Hello,

We build and service pumping stations for furnaces and coating plants. We need a hand-operated butterfly valve for the KF50 lines between chamber and fore-pump, to shut them or throttle them. We expect to take 2,000 a year.

Both ends must be KF50 to ISO 2861. Our clamps reach 55 mm from the line's axis and need 8 mm free behind the flange rim. The gap in our pipework takes 75 mm face to face. Lines stand close together, so the body may reach 55 mm from the axis. On the handle's side 95 mm is free, and the handle may sweep 145 mm from its turning axis. The pipes carry the valve, so keep it under 1.7 kg.

It sees air, nitrogen and argon from 1 bar down to 1e-3 mbar, at -10 to 100 °C, with 1 bar across it from either side. Leakage may be 1e-6 mbar l/s, permeation through seals apart. Nothing in the vacuum may trap gas. Fully open, we need 1,100 mm² of free area.

Operators wear gloves and use one hand. The valve must stay open, half open or shut when knocked. Releasing it should take 10 to 40 N, and turning it no more than 100 N at any temperature. A 120 N shove on the handle must not bend anything. Our fitters must be able to renew worn seals on a bench with hand tools.

We aim to pay about 150 euros each. The maker is a vacuum fittings firm with its own lathes, machining centres, welding, sheet metal work, polishing and clean assembly. It buys in castings, pressings, springs, extrusions, forgings and plastic and rubber mouldings.

Regards,
Purchasing, pumping systems

# The design

**What the line asks of the valve**

One bar on a disc of about 48.5 mm is 0.1 MPa × 1,847 mm² = 185 N, from either side. The other load is the operator: 120 N on the handle, which counts both when the valve is locked and when the disc is jammed with the lock released.

The space is tight along the pipe. Each half of the 75 mm must hold a flange, clamp room and whatever joins the body, and the open disc must not touch the centring rings.

**Getting a one-piece disc into the body**

A one-piece body would need the stem pushed in from the side and the disc screwed to it. Those screws and their holes would sit in the vacuum and trap gas. I split the body across the bore instead, so that disc, stem and pivot can be one piece.

The split also settles the sealing. Separate rings would mean one at the disc's rim, two at the stem and one at the body joint. A single moulded seat, trapped between the halves, does all four jobs and is the only seal to renew. Silicone stays soft at -10 °C, where common FKM is already stiffening. The price is permeation, which the brief excludes, and no resistance to corrosive gas.

The seat is 20 mm wide in an 18 mm pocket, so closing the halves squeezes it 10%. The plates meet metal to metal, which fixes that squeeze however hard the nuts are tightened. A lip on each side wedges into a groove with a 30° flank. A millimetre below its tip it has 4.7 mm of room for 5.8 mm of rubber, so vacuum and the moving disc cannot drag the seat into the bore. Two flutes vent these grooves to the body joint. I estimate that the 48 mm moulded bore closes to 47.4 mm when clamped. The 48.5 mm disc then presses in about 0.55 mm a side.

**The body halves**

Both halves are the same part, 33 mm long, which gives 66 mm face to face. The open disc reaches 24.25 mm from the middle and the recess floor is at 30.5 mm, so 6.2 mm remains.

Four M6 screws hold the halves. With 20 mm of plate and a 5.2 mm nut, a 25 mm screw would not fill the nut, so I take 30 mm. Its end stands 20 mm from the joint and the flange rim's back is at 30 mm, leaving 10 mm for the clamp.

The plates are 94 mm across and 10 mm thick. At 15 mm thick they would add about 0.24 kg and leave almost nothing of the mass allowance. On the 82.5 mm bolt circle the screw heads reach in to a radius of 36.25 mm, behind the 37.5 mm flange. Each screw therefore has to lean outward as it goes in. The holes are 7 mm for that, closing to 6.1 mm over the last 2 mm at the joint. These short lands line the halves up, and dowels are saved.

At 4,000 halves a year I choose 304 forgings. Turning from 95 mm bar would use nearly 4 kg of steel for each 1.44 kg valve, which works against the 150 euro aim. A forging is also a dense wall between air and vacuum. All working faces are then machined: bore, pocket and joint face in one chucking, the flange in another, and channels, flat and bolt lands in one set-up.

**Disc and bearings**

The disc is a lens 8.8 mm thick in the middle, with its bosses kept close to the bore wall. Of the 1,764 mm² in a 47.4 mm bore, the lens hides about 340 and the bosses about 150, leaving roughly 1,270 mm². It is investment cast in 304, because turning it from solid would start with a 50 mm bar about 100 mm long, some 1.5 kg. The stem, shoulders and a spherical sealing land are turned about the stem's axis.

The 11.85 mm stem and pivot run in PTFE bushes 10 mm long. Pressure puts 92 N on each. With the lock released, a 120 N shove at the handle's height adds 120 × 104.5 / 72 = 174 N to the nearer one, which then bears 266 N / (11.85 × 10) = 2.2 MPa. A PTFE plug closes the body behind the pivot.

**A handle that is its own lock**

A plain lever held by friction is cheapest. I estimate the greased seat's torque at about 3 N m, so some 30 N on the knob would move it. A lever with a separate latch needs a second grip, awkward in gloves. I make the handle a rod that slides through a hub on the stem. Its far end is a tip that drops into one of three holes in a fixed bracket, at 0, 45 and 90°. Pull the knob, swing, let go.

Reach comes from torque. I estimate 9 N m with a dry seat at room temperature, which needs at least 90 mm for 100 N. The knob's centre is at 108 mm, so that is 83 N. Its top sweeps 123 mm, or 128 mm with the knob pulled.

With the rod pulled, 120 N acts 100 mm beyond the hub: 12 N m on a 9.9 mm rod is 126 MPa, against 205 for annealed 304. An 8 mm rod would see 240 and yield. The stem's 9.45 mm square carries 13.6 N m, about 77 MPa in shear or 135 MPa equivalent. Locked, the tip takes about 13 N m / 13.8 mm = 940 N, or 28 MPa in shear. The hub, only 0.15 mm clear, then leans on the bracket's bore, which keeps most of that force off the bushes.

The spring has 3.5 working coils of 1.2 mm wire on a 12 mm mean diameter, so about 3 N/mm. Fitted at 14 mm from 19.5 mm free, it holds with 16.5 N, rising to 31.5 N after the 5 mm pull. The rod's collar then meets a shoulder in the hub, with 2.4 mm left before the spring is solid.

The bracket is investment cast, since its window and notched foot would be much milling. The notch straddles both plates, so it needs no screws, and the hub above keeps it down. Hub and rod are turned from bar. The knob is phenolic, which stands 100 °C, moulded on a threaded brass insert. Screws and nuts are bought.

**Putting it together**

1. Grease the disc's rim, shoulders and journals with PFPE vacuum grease. Pass the stem through one hole of the seat, stretch the other over the pivot, and add the bushes.
2. Put the screws into one half, then lay in the seated disc and the plug.
3. Add the second half and tighten the nuts crosswise until the plates meet.
4. Start the set screw in the hub, insert spring and rod, and screw on the knob. With the knob pulled, slide the bracket over the hub.
5. Push the handle onto the square half open, and tighten the set screw through a key hole in the bracket that lines up only there.

**Against the brief**

- KF50 ends: met, to ISO 2861 sizes.
- Clamps: met at the valve's own flanges. 10 mm is free behind the rim on the tighter, nut side, against 8 mm asked, and the rod passes 63.5 mm from the line's axis. With the valve open, the knob comes within 53 mm of that axis about 108 mm along the pipe, inside another clamp's 55 mm reach. Whether one can stand there has to be asked of the buyer; if it can, stem, hub and bracket must lift the rod by 3 mm.
- Length: met, 66 mm of 75 mm.
- Room: met. Body 47 of 55 mm from the axis, handle side 84 of 95 mm at the knob, sweep 128 of 145 mm.
- Mass: met, 1.44 kg of 1.7 kg.
- Free area: met, about 1,270 mm² against 1,100 mm².
- 1 bar either way: met for strength. The stem at the disc's shoulder sees 92 N × 12.8 mm, about 7 MPa, where 304 yields at about 155 MPa at 100 °C.
- Leakage and 1e-3 mbar: to be tested, down to 1e-4 mbar for margin.
- Temperature: materials suit it, with a margin to -20 and 120 °C; sealing at both ends of the range is to be tested.
- No trapped gas: met. No screw, weld or blind hole is in the vacuum.
- Three held positions: met, the tip taking a 120 N knock at 28 MPa in shear, with an estimated ±1.4° of play.
- Gloves and one hand: pull and swing share one grip on the 30 mm knob; to be tried in gloves.
- Release force: met by calculation, 16.5 to 31.5 N within 10 to 40 N.
- Turning force: 83 N dry at room temperature, to be tested. **Hot and dry I expect a miss.** The rubber swells, and I estimate 15 N m at 100 °C, about 140 N. Greased, it is about 6 N m. A lever long enough for the dry case would be 150 mm, outside the sweep, so before release the disc must be made smaller, to press less into the seat, until the hot, dry torque is at most 100 N × 108 mm = 10.8 N m. Its diameter has to be found by trial, with leakage checked at -10 °C, where the lighter fit seals worst. The model still has the 48.5 mm disc.
- 120 N shove: met, with 135 MPa the highest stress worked out, in the stem's square, against the same hot yield of 155 MPa. Pushing the pulled knob along the stem's axis instead bends that square to about 100 MPa.
- Seal renewal: met. One set screw and four bolts free the seat.
- 2,000 a year at 150 euros: not costed; quotes for the bought parts and the maker's own times must be added up before release. Identical forged halves, cast disc and bracket, one seal and no dowels serve it.

design.py (build123d, millimetres) builds the pieces and their assembly, and ends with product, the parts list, where each made piece names the folder of its shop programs. Its other words: bodies: what moves as one, the first standing still; joins: how the copies of a body hold; joints: a tree, each at 0 in the pose drawn; after: joints that move first; holds_by: the pair that keeps a setting, or hand, or load; stops: copies that meet at the end of a range; springs: their two ends; order: each copy with the way it comes from, and how far; show: about six seconds of the product at work; stands: false if it is held, hung or bolted down; mounted: what a wall, door or bench holds; part_of: the larger machine; yearly: how many are made in a year; spec: the ratings, loads, sizes and flows of such a product; turn: leaves its place by turning; aside: pushed off its place meanwhile.

FILE: design.py
"""KF50 manual butterfly valve with a pull handle that locks open, half open and shut."""
from math import asin, atan2, degrees, hypot, radians, sin, sqrt, tan

from build123d import *


# Flange: ISO 2861 KF50
KF_D, KF_RIM, KF_TAPER = 75, 3, 15
KF_RECESS_D, KF_RECESS = 52.2, 2.5

# Body half: heights from the joint face
HALF_L, BORE_D = 33, 48
PLATE_D, PLATE_T = 94, 10
STEP_D, STEP_H, STEP_FILLET = 68, 15, 1
NECK_D, NECK_FILLET = 54, 2
NECK_TOP = HALF_L - KF_RIM - (KF_D - NECK_D) / 2 * tan(radians(KF_TAPER))
FLAT_X = 43.5
EDGE, SEAM = 0.4, 0.2
POCKET_H = 9
POCKET_D, ENTRY_D, ENTRY_H = 62, 65, 2.6
GROOVE_D, GROOVE_H, WEDGE = 54, 11.5, 30
LAND_D = GROOVE_D - 2 * (GROOVE_H - POCKET_H) * tan(radians(WEDGE))
CHANNEL_D = 14
BOLT_CIRCLE, BOLT_ANGLES = 82.5, (45, 135, 225, 315)
# The bolts line the halves up in a short close land at the joint; behind it they have room to lean past the flange
BOLT_HOLE_D, REGISTER_D, REGISTER_H, BOLT_LEAN = 7, 6.1, 2, 2.7

# Seat, as moulded. The halves wedge its lips 20% thinner, which closes the bore to 47.4 round the 48.5 disc
SEAT_BORE_D, SEAT_W = BORE_D, 20
SEAT_D, LIP_D, LIP_W = POCKET_D - 0.2, 50, 22.5
SEAT_FILLET, LIP_FILLET, VENT_D = 1, 0.5, 1.5
SEAT_HOLE_D, SEAT_PAD_X, PAD_FILLET = 11, 22.5, 6

# Disc: lengths along the stem from the bore's axis
DISC_D, RIM_R, RIM_FILLET, LENS_ANGLE = 48.5, 2, 1, 12
CAST_STOCK = 0.5
FIT = 0.05
JOURNAL_D = 12
STEM_D = JOURNAL_D - 0.15  # room for the PTFE bushes to swell when hot
BOSS_D, BOSS_L, BOSS_TIP_X, BOSS_BLEND = 17, 3, 7, 3
SHOULDER_X, SHOULDER_FILLET = 23.2, 3
PIVOT_X, STEM_X, SQUARE, LEAD_IN = 40.5, 57.5, 9.5, 0.7
DIMPLE_D = 4.5
DIMPLE_Y = (DIMPLE_D - SQUARE + FIT) / 2  # apex of the 90 degree dimple

# Bushes and pivot plug: the ring of each lies in a round-bottomed trap of both halves
BUSH_L, PLUG_L, RING_D, RING_W, RING_Z = 10, 5.5, 15, 2, 2.2
TRAP_D, TRAP_R = 15.6, 2
PLUG_X = POCKET_D / 2 + BUSH_L
TRAPS_X = (PLUG_X - BUSH_L / 2, BUSH_L / 2 - PLUG_X, -PLUG_X - RING_Z)

# Index bracket: heights from the body's flat
BRACKET_D, BRACKET_BORE_D, BRACKET_H = 32, 26, 35
EAR_H, EAR_FILLET, EAR_CHAMFER, NOTCH_W = 4.5, 1, 1.5, 2 * PLATE_T + 0.1
FOOT_T, FOOT_HOLE_D = 2, 12.1
LOCK_H, KEY_H, LOCK_HOLE_D = 25, 9, 7
TRAVEL = 90
BRACKET_HOLES = ((0, LOCK_H), (TRAVEL / 2, LOCK_H), (TRAVEL, LOCK_H), (TRAVEL / 2, KEY_H))  # three lock holes and the key hole

# Pull rod: lengths from the collar's front edge
GUIDE_D, COLLAR_BORE_D = 10, 16
ROD_D, COLLAR_D, COLLAR_T = GUIDE_D - 2 * FIT, COLLAR_BORE_D - 2 * FIT, 3
TIP_D, TIP_L, TIP_FILLET = 6.6, 6, 1.2
ROD_L = 107.5
STUD_D, STUD_PITCH, STUD_L, STUD_CHAMFER = 8, 1.25, 13, 0.9
RELIEF_D, RELIEF_W = 6.3, 2.5
PULL = 5
COLLAR_Y = -sqrt(BRACKET_BORE_D**2 - COLLAR_D**2) / 2  # at rest its domed front lies in the bracket's bore
WINDOW_SIDE, WINDOW_FILLET = ROD_D / 2 + 0.1, 5.5
WINDOW_H = LOCK_H - WINDOW_FILLET

# Hub and spring
HUB_D, HUB_H = BRACKET_BORE_D - 0.3, FOOT_T + 0.4
HUB_L = BRACKET_H - HUB_H
SOCKET_H, PILOT_D = 12.5, SQUARE + 0.1
SPRING_BORE_D, SPRING_D, SPRING_WIRE = 14, 13.2, 1.2
SPRING_L, SPRING_FREE, SPRING_COILS = 14, 19.5, 3.5
SPRING_Y = COLLAR_Y + COLLAR_T
STOP_Y, FLOOR_Y = SPRING_Y + PULL, SPRING_Y + SPRING_L

# Knob: lengths from the ball's centre
KNOB_D, KNOB_FLAT = 30, 13.5
BAND_D, BAND_W, RIB_D, RIBS = 30.4, 4, 0.8, 64
MOUTH_D, INSERT_Z = 10.2, -11
INSERT_D, INSERT_L, INSERT_TAP, INSERT_DRILL, INSERT_CORE_D = 12, 20, 15, 17, 6.8
WAIST_D, WAIST_W = 10.6, 3

# Screws and nuts: ISO 4762 M6x30, ISO 4032 M6, ISO 4027 M6x8 with a cone point
M6, BOLT_L, HEAD_D, HEAD_H, NUT_AF, NUT_H = 6, 30, 10, 6, 10, 5.2
SET_L, SET_TIP_D = 8, 1.5

CORNER = (FLAT_X + BRACKET_H - EDGE, sqrt(BRACKET_D**2 - ROD_D**2) / 2)
SLOPE = degrees(asin(PLATE_D / 2 / hypot(*CORNER)) - atan2(CORNER[1], CORNER[0]))
VALVE = Location((0, 0, PLATE_D / 2), (0, SLOPE, 0))  # x along the stem, y along the bore
ROD_X, SQUARE_X = FLAT_X + LOCK_H, FLAT_X + HUB_H

UP = (Align.CENTER, Align.CENTER, Align.MIN)
DOWN = (Align.CENTER, Align.CENTER, Align.MAX)


def corners(sketch, *points):
    return [sketch.vertices().sort_by_distance((*p, 0))[0] for p in points]


def make_body_half():
    with BuildPart() as half:
        with BuildSketch(Plane.XZ) as section:
            seam, rim = (PLATE_D / 2, 0), (PLATE_D / 2, PLATE_T)
            step_foot, step = (STEP_D / 2, PLATE_T), (STEP_D / 2, STEP_H)
            neck = (NECK_D / 2, STEP_H), (NECK_D / 2, NECK_TOP)
            back, face = (KF_D / 2, HALF_L - KF_RIM), (KF_D / 2, HALF_L)
            recess, mouth = (KF_RECESS_D / 2, HALF_L), (BORE_D / 2, HALF_L - KF_RECESS)
            bore, land = (BORE_D / 2, POCKET_H), (LAND_D / 2, POCKET_H)
            groove = (GROOVE_D / 2, GROOVE_H), (POCKET_D / 2, GROOVE_H)
            entry = (POCKET_D / 2, ENTRY_H), (ENTRY_D / 2, 0)
            Polygon(seam, rim, step_foot, step, *neck, back, face, recess, (KF_RECESS_D / 2, HALF_L - KF_RECESS),
                    mouth, bore, land, *groove, *entry, align=None)
            fillet(corners(section, *neck), NECK_FILLET)
            fillet(corners(section, step_foot), STEP_FILLET)
            fillet(corners(section, step), EDGE)
            chamfer(corners(section, rim, face), EDGE)
            chamfer(corners(section, seam, recess, mouth, bore, land), SEAM)
        revolve(axis=Axis.Z)
        Cylinder(CHANNEL_D / 2, PLATE_D + 2, rotation=(0, 90, 0), mode=Mode.SUBTRACT)
        with Locations(*[(x, 0, 0) for x in TRAPS_X]):
            Torus(TRAP_D / 2 - TRAP_R, TRAP_R, rotation=(0, 90, 0), mode=Mode.SUBTRACT)
        split(bisect_by=Plane.YZ.offset(FLAT_X), keep=Keep.BOTTOM)
        with Locations((0, 0, PLATE_T)), PolarLocations(BOLT_CIRCLE / 2, len(BOLT_ANGLES), BOLT_ANGLES[0]):
            CounterBoreHole(REGISTER_D / 2, BOLT_HOLE_D / 2, PLATE_T - REGISTER_H)
    return half.part


def make_seat():
    with BuildPart() as seat:
        with BuildSketch(Plane.XZ) as section:
            rim = (SEAT_D / 2, LIP_W / 2)
            lip = (LIP_D / 2 + (LIP_W - SEAT_W) / 2 * tan(radians(WEDGE)), LIP_W / 2)
            Polygon((0, 0), (SEAT_D / 2, 0), rim, lip, (LIP_D / 2, SEAT_W / 2), (0, SEAT_W / 2), align=None)
            fillet(corners(section, rim), SEAT_FILLET)
            fillet(corners(section, lip), LIP_FILLET)
            mirror(about=Plane.XZ)
        revolve(axis=Axis.Z)
        with BuildSketch() as bore:  # a flat pad lies under each shoulder of the disc
            Circle(SEAT_BORE_D / 2)
            Rectangle(2 * SEAT_PAD_X, POCKET_D, mode=Mode.INTERSECT)
            fillet(bore.vertices(), PAD_FILLET)
            with PolarLocations(SEAT_D / 2, 2, 90):  # flutes vent the lip grooves to the body joint
                Circle(VENT_D / 2)
        extrude(amount=LIP_W, both=True, mode=Mode.SUBTRACT)
        Cylinder(SEAT_HOLE_D / 2, PLATE_D, rotation=(0, 90, 0), mode=Mode.SUBTRACT)
    return seat.part


def disc_blank(stock):
    """Lens, bosses, stem and pivot, with stock on all that is turned."""
    nose = DISC_D / 2 + CAST_STOCK
    with BuildPart() as blank:
        with BuildSketch(Plane.YZ):  # lens with a round rim
            with BuildLine():
                rim = JernArc((nose, 0), (0, 1), RIM_R, 90 - LENS_ANGLE)
                dome = JernArc(rim @ 1, rim % 1, (nose - RIM_R) / sin(radians(LENS_ANGLE)) + RIM_R, LENS_ANGLE)
                Line(dome @ 1, (0, 0))
                mirror(about=Plane.XZ)
            make_face()
        revolve(axis=Axis.Z)
        with BuildSketch() as boss:
            knee = (SHOULDER_X - BOSS_L, BOSS_D / 2)
            Polygon((BOSS_TIP_X, 0), (PLATE_D, 0), (PLATE_D, BOSS_D / 2), knee, align=None)
            fillet(corners(boss, knee), BOSS_D / 4)
            mirror(about=Plane.YZ)
        revolve(axis=Axis.X)
        fillet(blank.edges(Select.NEW), BOSS_BLEND)
        with BuildSketch(Plane.XZ) as turned:  # spherical sealing land, shoulders and journals
            Circle(DISC_D / 2 + 2 * stock)
            Rectangle(2 * (SHOULDER_X + stock), DISC_D, align=(Align.CENTER, Align.MIN), mode=Mode.INTERSECT)
            fillet(turned.vertices().group_by(Axis.Y)[-1], SHOULDER_FILLET)
            with Locations((-PIVOT_X - stock, 0)):
                Rectangle(PIVOT_X + STEM_X + 2 * stock, STEM_D / 2 + stock, align=Align.MIN)
            fillet(corners(turned, (-SHOULDER_X, 0), (SHOULDER_X, 0)), SEAM + stock)
            chamfer(corners(turned, (-PIVOT_X, STEM_D), (STEM_X, STEM_D)), LEAD_IN)
        revolve(axis=Axis.X, mode=Mode.INTERSECT)
    return blank.part


def land_edges(disc):
    """The two loops that bound the sealing land, one round each face of the disc."""
    land = disc.faces().filter_by(GeomType.SPHERE).filter_by(lambda face: abs(face.radius - DISC_D / 2) < FIT)
    return land.edges().filter_by(lambda edge: not edge.is_closed and edge.length > RIM_R)


def make_disc():
    with BuildPart() as disc:
        add(disc_blank(0))
        fillet(land_edges(disc), RIM_FILLET)
        with BuildSketch(Plane.YZ.offset(SQUARE_X)):
            Circle(JOURNAL_D)
            Rectangle(SQUARE - FIT, SQUARE - FIT, mode=Mode.SUBTRACT)
        extrude(amount=STEM_X - SQUARE_X, mode=Mode.SUBTRACT)
        with Locations(Location((FLAT_X + KEY_H, DIMPLE_Y, 0), (90, 0, 0))):  # seat for the set screw's point
            Cone(0, DIMPLE_D, DIMPLE_D, align=UP, mode=Mode.SUBTRACT)
    return disc.part


def make_bush():
    with BuildPart() as bush:
        Cylinder(CHANNEL_D / 2, BUSH_L, align=UP)
        with Locations((0, 0, BUSH_L / 2)):
            Cylinder(RING_D / 2, RING_W)
        Hole(JOURNAL_D / 2)
    return bush.part


def make_plug():
    with BuildPart() as plug:
        Cylinder(CHANNEL_D / 2, PLUG_L, align=UP)
        with Locations((0, 0, RING_Z)):
            Cylinder(RING_D / 2, RING_W)
    return plug.part


def bracket_blank(stock):
    """Cup with notch and window, with stock on its end, bore, floor and notch."""
    with BuildPart() as window:  # its sides stop the rod at open and shut
        with Locations((-WINDOW_SIDE, -WINDOW_SIDE, WINDOW_H)):
            Box(BRACKET_D, BRACKET_D, BRACKET_H, align=Align.MIN)
        fillet(window.edges(), WINDOW_FILLET)
    with BuildPart() as blank:
        with Locations((0, 0, -EAR_H)):
            Cylinder(BRACKET_D / 2, EAR_H + BRACKET_H + stock, align=UP)
        fillet(blank.edges().sort_by(Axis.Z)[0], EAR_FILLET)
        with Locations((0, 0, FOOT_T + stock)):
            Cylinder(BRACKET_BORE_D / 2 - stock, BRACKET_H, align=UP, mode=Mode.SUBTRACT)
        fillet(blank.edges(Select.LAST).sort_by(Axis.Z)[0], EDGE + stock)
        chamfer(blank.edges().group_by(Axis.Z)[-1], EDGE)
        with BuildSketch(Plane.YZ) as notch:  # it straddles both plates
            flank = NOTCH_W / 2 - stock
            Polygon((0, -EAR_H), (NOTCH_W / 2 + EAR_CHAMFER, -EAR_H), (flank, EAR_CHAMFER + stock - EAR_H),
                    (flank, -stock), (0, -stock), align=None)
            if stock:
                fillet(corners(notch, (flank, 0)), 2 * stock)
            mirror(about=Plane.YZ)
        extrude(amount=BRACKET_D, both=True, mode=Mode.SUBTRACT)
        add(window, mode=Mode.SUBTRACT)
    return blank.part


def make_bracket():
    with BuildPart() as bracket:
        add(bracket_blank(0))
        Hole(FOOT_HOLE_D / 2)
        for angle, height in BRACKET_HOLES:
            with Locations(Location((0, 0, height), -angle) * Rot(X=90)):
                Cylinder(LOCK_HOLE_D / 2, BRACKET_D, align=UP, mode=Mode.SUBTRACT)
    return bracket.part


def make_hub():
    with BuildPart() as hub:
        Cylinder(HUB_D / 2, HUB_L, align=UP)
        chamfer(hub.edges().filter_by(GeomType.CIRCLE), EDGE)
        Cylinder(PILOT_D / 2, LOCK_H - HUB_H, align=UP, mode=Mode.SUBTRACT)
        Box(SQUARE, SQUARE, SOCKET_H, align=UP, mode=Mode.SUBTRACT)
        for d, height, floor in ((GUIDE_D, LOCK_H, HUB_D), (SPRING_BORE_D, LOCK_H, FLOOR_Y),
                                 (COLLAR_BORE_D, LOCK_H, STOP_Y), (M6, KEY_H, 0)):
            with Locations(Location((0, floor, height - HUB_H), (90, 0, 0))):
                Cylinder(d / 2, 2 * HUB_D, align=UP, mode=Mode.SUBTRACT)
    return hub.part


def make_rod():
    with BuildPart() as rod:
        with BuildSketch(Plane.XZ) as section:
            with Locations((0, -COLLAR_Y)):  # domed front of the collar
                Circle(BRACKET_BORE_D / 2)
            Rectangle(COLLAR_D, TIP_L, align=(Align.MIN, Align.MAX), mode=Mode.INTERSECT)
            for d, start, end in ((TIP_D, -TIP_L, 0), (COLLAR_D, 0, COLLAR_T), (ROD_D, COLLAR_T, ROD_L),
                                  (RELIEF_D, ROD_L, ROD_L + RELIEF_W), (STUD_D, ROD_L + RELIEF_W, ROD_L + STUD_L)):
                with Locations((0, start)):
                    Rectangle(d / 2, end - start, align=Align.MIN)
            fillet(corners(section, (TIP_D / 2, -TIP_L)), TIP_FILLET)
            chamfer(corners(section, (COLLAR_D / 2, COLLAR_T), (ROD_D / 2, ROD_L)), SEAM)
            chamfer(corners(section, (STUD_D / 2, ROD_L + STUD_L)), STUD_CHAMFER)
        revolve(axis=Axis.Z)
    return rod.part


def make_spring():
    with BuildPart() as spring:
        Cylinder(SPRING_D / 2, SPRING_L, align=UP)
        Hole(SPRING_D / 2 - SPRING_WIRE)
    return spring.part


def insert_blank():
    # Waisted against pulling out; the knurl against turning is drawn plain
    with BuildPart() as blank:
        with BuildSketch(Plane.XZ):
            Rectangle(INSERT_D / 2, INSERT_L, align=Align.MIN)
            with Locations((INSERT_D / 2, INSERT_L / 2)):
                Rectangle(INSERT_D - WAIST_D, WAIST_W, mode=Mode.SUBTRACT)
        revolve(axis=Axis.Z)
    return blank.part


def make_insert():
    with BuildPart() as insert:
        add(insert_blank())
        Cylinder(INSERT_CORE_D / 2, INSERT_DRILL, align=UP, mode=Mode.SUBTRACT)
        Cylinder(STUD_D / 2, INSERT_TAP, align=UP, mode=Mode.SUBTRACT)
    return insert.part


def knob_outside():
    with BuildPart() as ball:
        Sphere(KNOB_D / 2)
        split(bisect_by=Plane.XY.offset(-KNOB_FLAT))
        with BuildSketch(Plane.XY.offset(-BAND_W / 2)):
            Circle(BAND_D / 2)
            with PolarLocations(BAND_D / 2, RIBS):
                Circle(RIB_D / 2)
        extrude(amount=BAND_W)
        with Locations((0, 0, INSERT_Z)):
            Cylinder(MOUTH_D / 2, KNOB_FLAT, align=DOWN, mode=Mode.SUBTRACT)
    return ball.part


def make_knob():
    with BuildPart() as knob:
        add(knob_outside())
        add(Pos(Z=INSERT_Z) * insert_blank(), mode=Mode.SUBTRACT)
    return knob.part


def make_bolt():
    with BuildPart() as bolt:
        Cylinder(HEAD_D / 2, HEAD_H, align=UP)
        Cylinder(M6 / 2, BOLT_L, align=DOWN)
        rims = bolt.edges().filter_by(GeomType.CIRCLE).sort_by(Axis.Z)
        chamfer([rims[0], rims[-1]], 0.6)
        with BuildSketch(Plane.XY.offset(HEAD_H)):
            RegularPolygon(2.5, 6, major_radius=False)
        extrude(amount=-3.3, mode=Mode.SUBTRACT)
    return bolt.part


def make_nut():
    with BuildPart() as nut:
        Cylinder(NUT_AF / 2 + 1, NUT_H, align=UP)
        chamfer(nut.edges().filter_by(GeomType.CIRCLE), 1.1)
        with BuildSketch():
            RegularPolygon(NUT_AF / 2, 6, major_radius=False)
        extrude(amount=NUT_H, mode=Mode.INTERSECT)
        with Locations((0, 0, NUT_H)):
            CounterSinkHole(M6 / 2, M6 / 2 + EDGE)
    return nut.part


def make_set_screw():
    with BuildPart() as screw:
        Cylinder(M6 / 2, SET_L, align=DOWN)
        chamfer(screw.edges().sort_by(Axis.Z)[0], (M6 - SET_TIP_D) / 2)
        with BuildSketch():
            RegularPolygon(1.5, 6, major_radius=False)
        extrude(amount=-3, mode=Mode.SUBTRACT)
    return screw.part


def at(x, y, z):
    return list((VALVE * Pos(x, y, z)).position)


def way(x, y, z):
    return list(Vector(x, y, z).rotate(Axis.Y, SLOPE))


def leaning(place):
    """A bolt's way through one half: it leans outward while its head passes the flange."""
    out = place.normalized()
    return {"turn": {"at": at(*place + out * HEAD_D / 2 + Vector(0, REGISTER_H / 2)),
                     "axis": way(*Vector(0, 1).cross(out)), "angle": BOLT_LEAN},
            "path": [way(*(Vector(0, 1) + out * tan(radians(BOLT_LEAN))) * 2 * BOLT_L)]}


NEAR, FAR, OUT, BACK = Rot(X=90), Rot(X=-90), Rot(Y=90), Rot(Y=-90)
BOLTS = [Vector(BOLT_CIRCLE / 2, 0, 0).rotate(Axis.Y, -angle) for angle in BOLT_ANGLES]
STEM, PIVOT = way(1, 0, 0), way(-1, 0, 0)
PULLED = ["Pull rod-1", "Knob-1", "Knob insert-1"]
STAINLESS = {"material": "stainless steel 304", "finish": "stainless steel"}

if __name__ == "__main__":
    half, bush, bolt, nut = make_body_half(), make_bush(), make_bolt(), make_nut()
    assembly = Compound(children=[
        VALVE * NEAR * half,  # Body half-1
        VALVE * FAR * half,  # Body half-2
        VALVE * NEAR * make_seat(),  # Seat-1
        VALVE * make_disc(),  # Disc-1
        VALVE * Pos(X=POCKET_D / 2) * OUT * bush,  # Stem bush-1
        VALVE * Pos(X=-POCKET_D / 2) * BACK * bush,  # Stem bush-2
        VALVE * Pos(X=-PLUG_X) * BACK * make_plug(),  # Pivot plug-1
        *[VALVE * Pos(p.X, PLATE_T, p.Z) * FAR * bolt for p in BOLTS],  # Bolt
        *[VALVE * Pos(p.X, -PLATE_T, p.Z) * NEAR * nut for p in BOLTS],  # Nut
        VALVE * Pos(X=FLAT_X) * OUT * make_bracket(),  # Index bracket-1
        VALVE * Pos(X=SQUARE_X) * OUT * make_hub(),  # Hub-1
        VALVE * Pos(FLAT_X + KEY_H, DIMPLE_Y - SET_TIP_D / 2 - SET_L) * NEAR * make_set_screw(),  # Set screw-1
        VALVE * Pos(ROD_X, COLLAR_Y) * FAR * make_rod(),  # Pull rod-1
        VALVE * Pos(ROD_X, SPRING_Y) * FAR * make_spring(),  # Spring-1
        VALVE * Pos(ROD_X, COLLAR_Y + ROD_L) * FAR * make_insert(),  # Knob insert-1
        VALVE * Pos(ROD_X, COLLAR_Y + ROD_L - INSERT_Z) * FAR * make_knob(),  # Knob-1
    ])

product = {
    "name": "KF50 manual butterfly valve",
    "yearly": 2000,
    "pieces": {
        "Body half": {"folder": "body_half", **STAINLESS},
        "Seat": {"folder": "seat", "material": "silicone", "finish": "#8e241c plastic"},  # red rubber, 70 Shore A
        "Disc": {"folder": "disc", **STAINLESS},
        "Stem bush": {"folder": "bush", "material": "PTFE", "finish": "white plastic"},
        "Pivot plug": {"folder": "plug", "material": "PTFE", "finish": "white plastic"},
        "Index bracket": {"folder": "bracket", **STAINLESS},
        "Hub": {"folder": "hub", **STAINLESS},
        "Pull rod": {"folder": "rod", **STAINLESS, "threads": [
            {"male": True, "d": STUD_D, "pitch": STUD_PITCH, "from": [0, 0, ROD_L + RELIEF_W], "to": [0, 0, ROD_L + STUD_L]}]},
        "Spring": {"folder": "spring", **STAINLESS},
        "Knob insert": {"folder": "insert", "material": "brass C360", "finish": "brass", "threads": [
            {"male": False, "d": STUD_D, "pitch": STUD_PITCH, "from": [0, 0, 0], "to": [0, 0, INSERT_TAP]}]},
        "Knob": {"folder": "knob", "material": "bakelite", "finish": "black plastic"},
        "Bolt": {"bought": "ISO4762 M6x30", **STAINLESS},
        "Nut": {"bought": "ISO4032 M6", **STAINLESS},
        "Set screw": {"bought": "ISO4027 M6x8 cone point set screw", **STAINLESS, "threads": [
            {"male": True, "d": M6, "pitch": 1, "from": [0, 0, 0], "to": [0, 0, (M6 - SET_TIP_D) / 2 - SET_L]}]},
    },
    "bodies": {"body": [], "disc": ["Disc-1", "Hub-1", "Set screw-1", "Spring-1"], "rod": PULLED},
    # The set screw and the knob's thread also take removable locking compound
    "joins": [["Knob-1", "Knob insert-1", "overmould"],
              ["Seat-1", "Body half-1", "clamp"]],  # the four bolts draw both halves shut on the seat
    "joints": [
        {"name": "turn", "type": "hinge", "on": "body", "moves": "disc", "at": at(0, 0, 0), "axis": PIVOT,
         "range": [0, TRAVEL], "after": {"pull": PULL}, "holds_by": ["Pull rod-1", "Index bracket-1"]},
        {"name": "pull", "type": "slide", "on": "disc", "moves": "rod", "at": at(ROD_X, 0, 0), "axis": [0, 1, 0],
         "range": [0, PULL]},
    ],
    "stops": [
        {"joint": "turn", "at": 0, "between": ["Pull rod-1", "Index bracket-1"]},
        {"joint": "turn", "at": TRAVEL, "between": ["Pull rod-1", "Index bracket-1"]},
        {"joint": "pull", "at": 0, "between": ["Pull rod-1", "Index bracket-1"]},
        {"joint": "pull", "at": PULL, "between": ["Pull rod-1", "Hub-1"]},
    ],
    "springs": [{"copy": "Spring-1", "from": ["rod", at(ROD_X, SPRING_Y, 0)], "to": ["disc", at(ROD_X, FLOOR_Y, 0)]}],
    "order": [
        # Rim, shoulders and journals get a film of PFPE vacuum grease
        {"group": "seated disc", "steps": [
            {"put": ["Disc-1"]},
            {"put": ["Seat-1"], "from": STEM, "travel": 95},  # over the stem, then stretched over the pivot
            {"put": ["Stem bush-1"], "from": STEM, "travel": 30},
            {"put": ["Stem bush-2"], "from": PIVOT, "travel": 15}]},
        # the knob is moulded round the insert, not pushed on
        {"group": "knob", "steps": [{"put": ["Knob insert-1"]}, {"put": ["Knob-1"], "from": [0, 1, 0], "travel": 30}]},
        {"group": "handle", "steps": [
            {"put": ["Hub-1"]},
            {"put": ["Set screw-1"], "from": [0, -1, 0], "travel": 12},
            {"put": ["Spring-1"], "from": [0, -1, 0], "travel": 25},
            {"put": ["Pull rod-1"], "from": [0, -1, 0], "travel": 130},
            {"put": ["@knob"], "from": [0, 1, 0], "travel": 20},
            {"put": ["Index bracket-1"], "from": PIVOT, "travel": 40, "aside": {piece: [0, PULL, 0] for piece in PULLED}}]},
        {"put": ["Body half-2"]},
        *[{"put": [f"Bolt-{n}"], **leaning(p)} for n, p in enumerate(BOLTS, 1)],
        {"put": ["@seated disc"], "from": [0, -1, 0], "travel": 40},
        {"put": ["Pivot plug-1"], "from": [0, -1, 0], "travel": 30},
        {"put": ["Body half-1"], "from": [0, -1, 0], "travel": 30},
        *[{"put": [f"Nut-{n}"], "path": [[0, -11, 0], way(*p.normalized() * 20)]} for n, p in enumerate(BOLTS, 1)],
        # really fitted half open, with the set screw backed out two turns into the key hole and then tightened through it
        {"put": ["@handle"], "from": STEM, "travel": 25},
    ],
    "show": [step for angle in (TRAVEL, TRAVEL / 2, 0) for step in (
        {"move": {"pull": PULL}, "seconds": 0.4}, {"move": {"turn": angle}, "seconds": 1.2}, {"move": {"pull": 0}, "seconds": 0.4})],
    # In use, the line's two KF clamps hold the halves
    "stands": False, "mounted": ["Body half-1", "Body half-2"], "part_of": "vacuum line",
    "spec": {
        "mates": [["Body half-1", "KF50 flange", at(0, -HALF_L, 0), [0, -1, 0]],
                  ["Body half-2", "KF50 flange", at(0, HALF_L, 0), [0, 1, 0]]],
        "vacuum": ["Body half-1", "Body half-2", "Seat-1", "Disc-1"],
        "wetted": ["Body half-1", "Body half-2", "Seat-1", "Disc-1"],
        "meets": ["air", "N2", "Ar"], "mbar": 1e-4, "bar": 1, "bake_c": 120, "range_c": [-20, 120], "grams": 1440,
        "flows": [{"of": "air", "bar": 1, "in": at(0, -HALF_L + 4, 0), "out": at(0, HALF_L - 4, 0),
                   "open": {"turn": 0}, "shut": {"turn": TRAVEL}, "bore": 40}],  # the round hole of the same area as both gaps beside the disc
        "work": [{"drive": "turn", "by": "hand", "out": "turn", "travel": TRAVEL, "newtons": 9000}],  # N mm, to shut it with a dry seat
        "loads": [{"joint": "turn", "newton_metres": 16}, {"in": "Body half-1", "bar": 1}],
    },
}
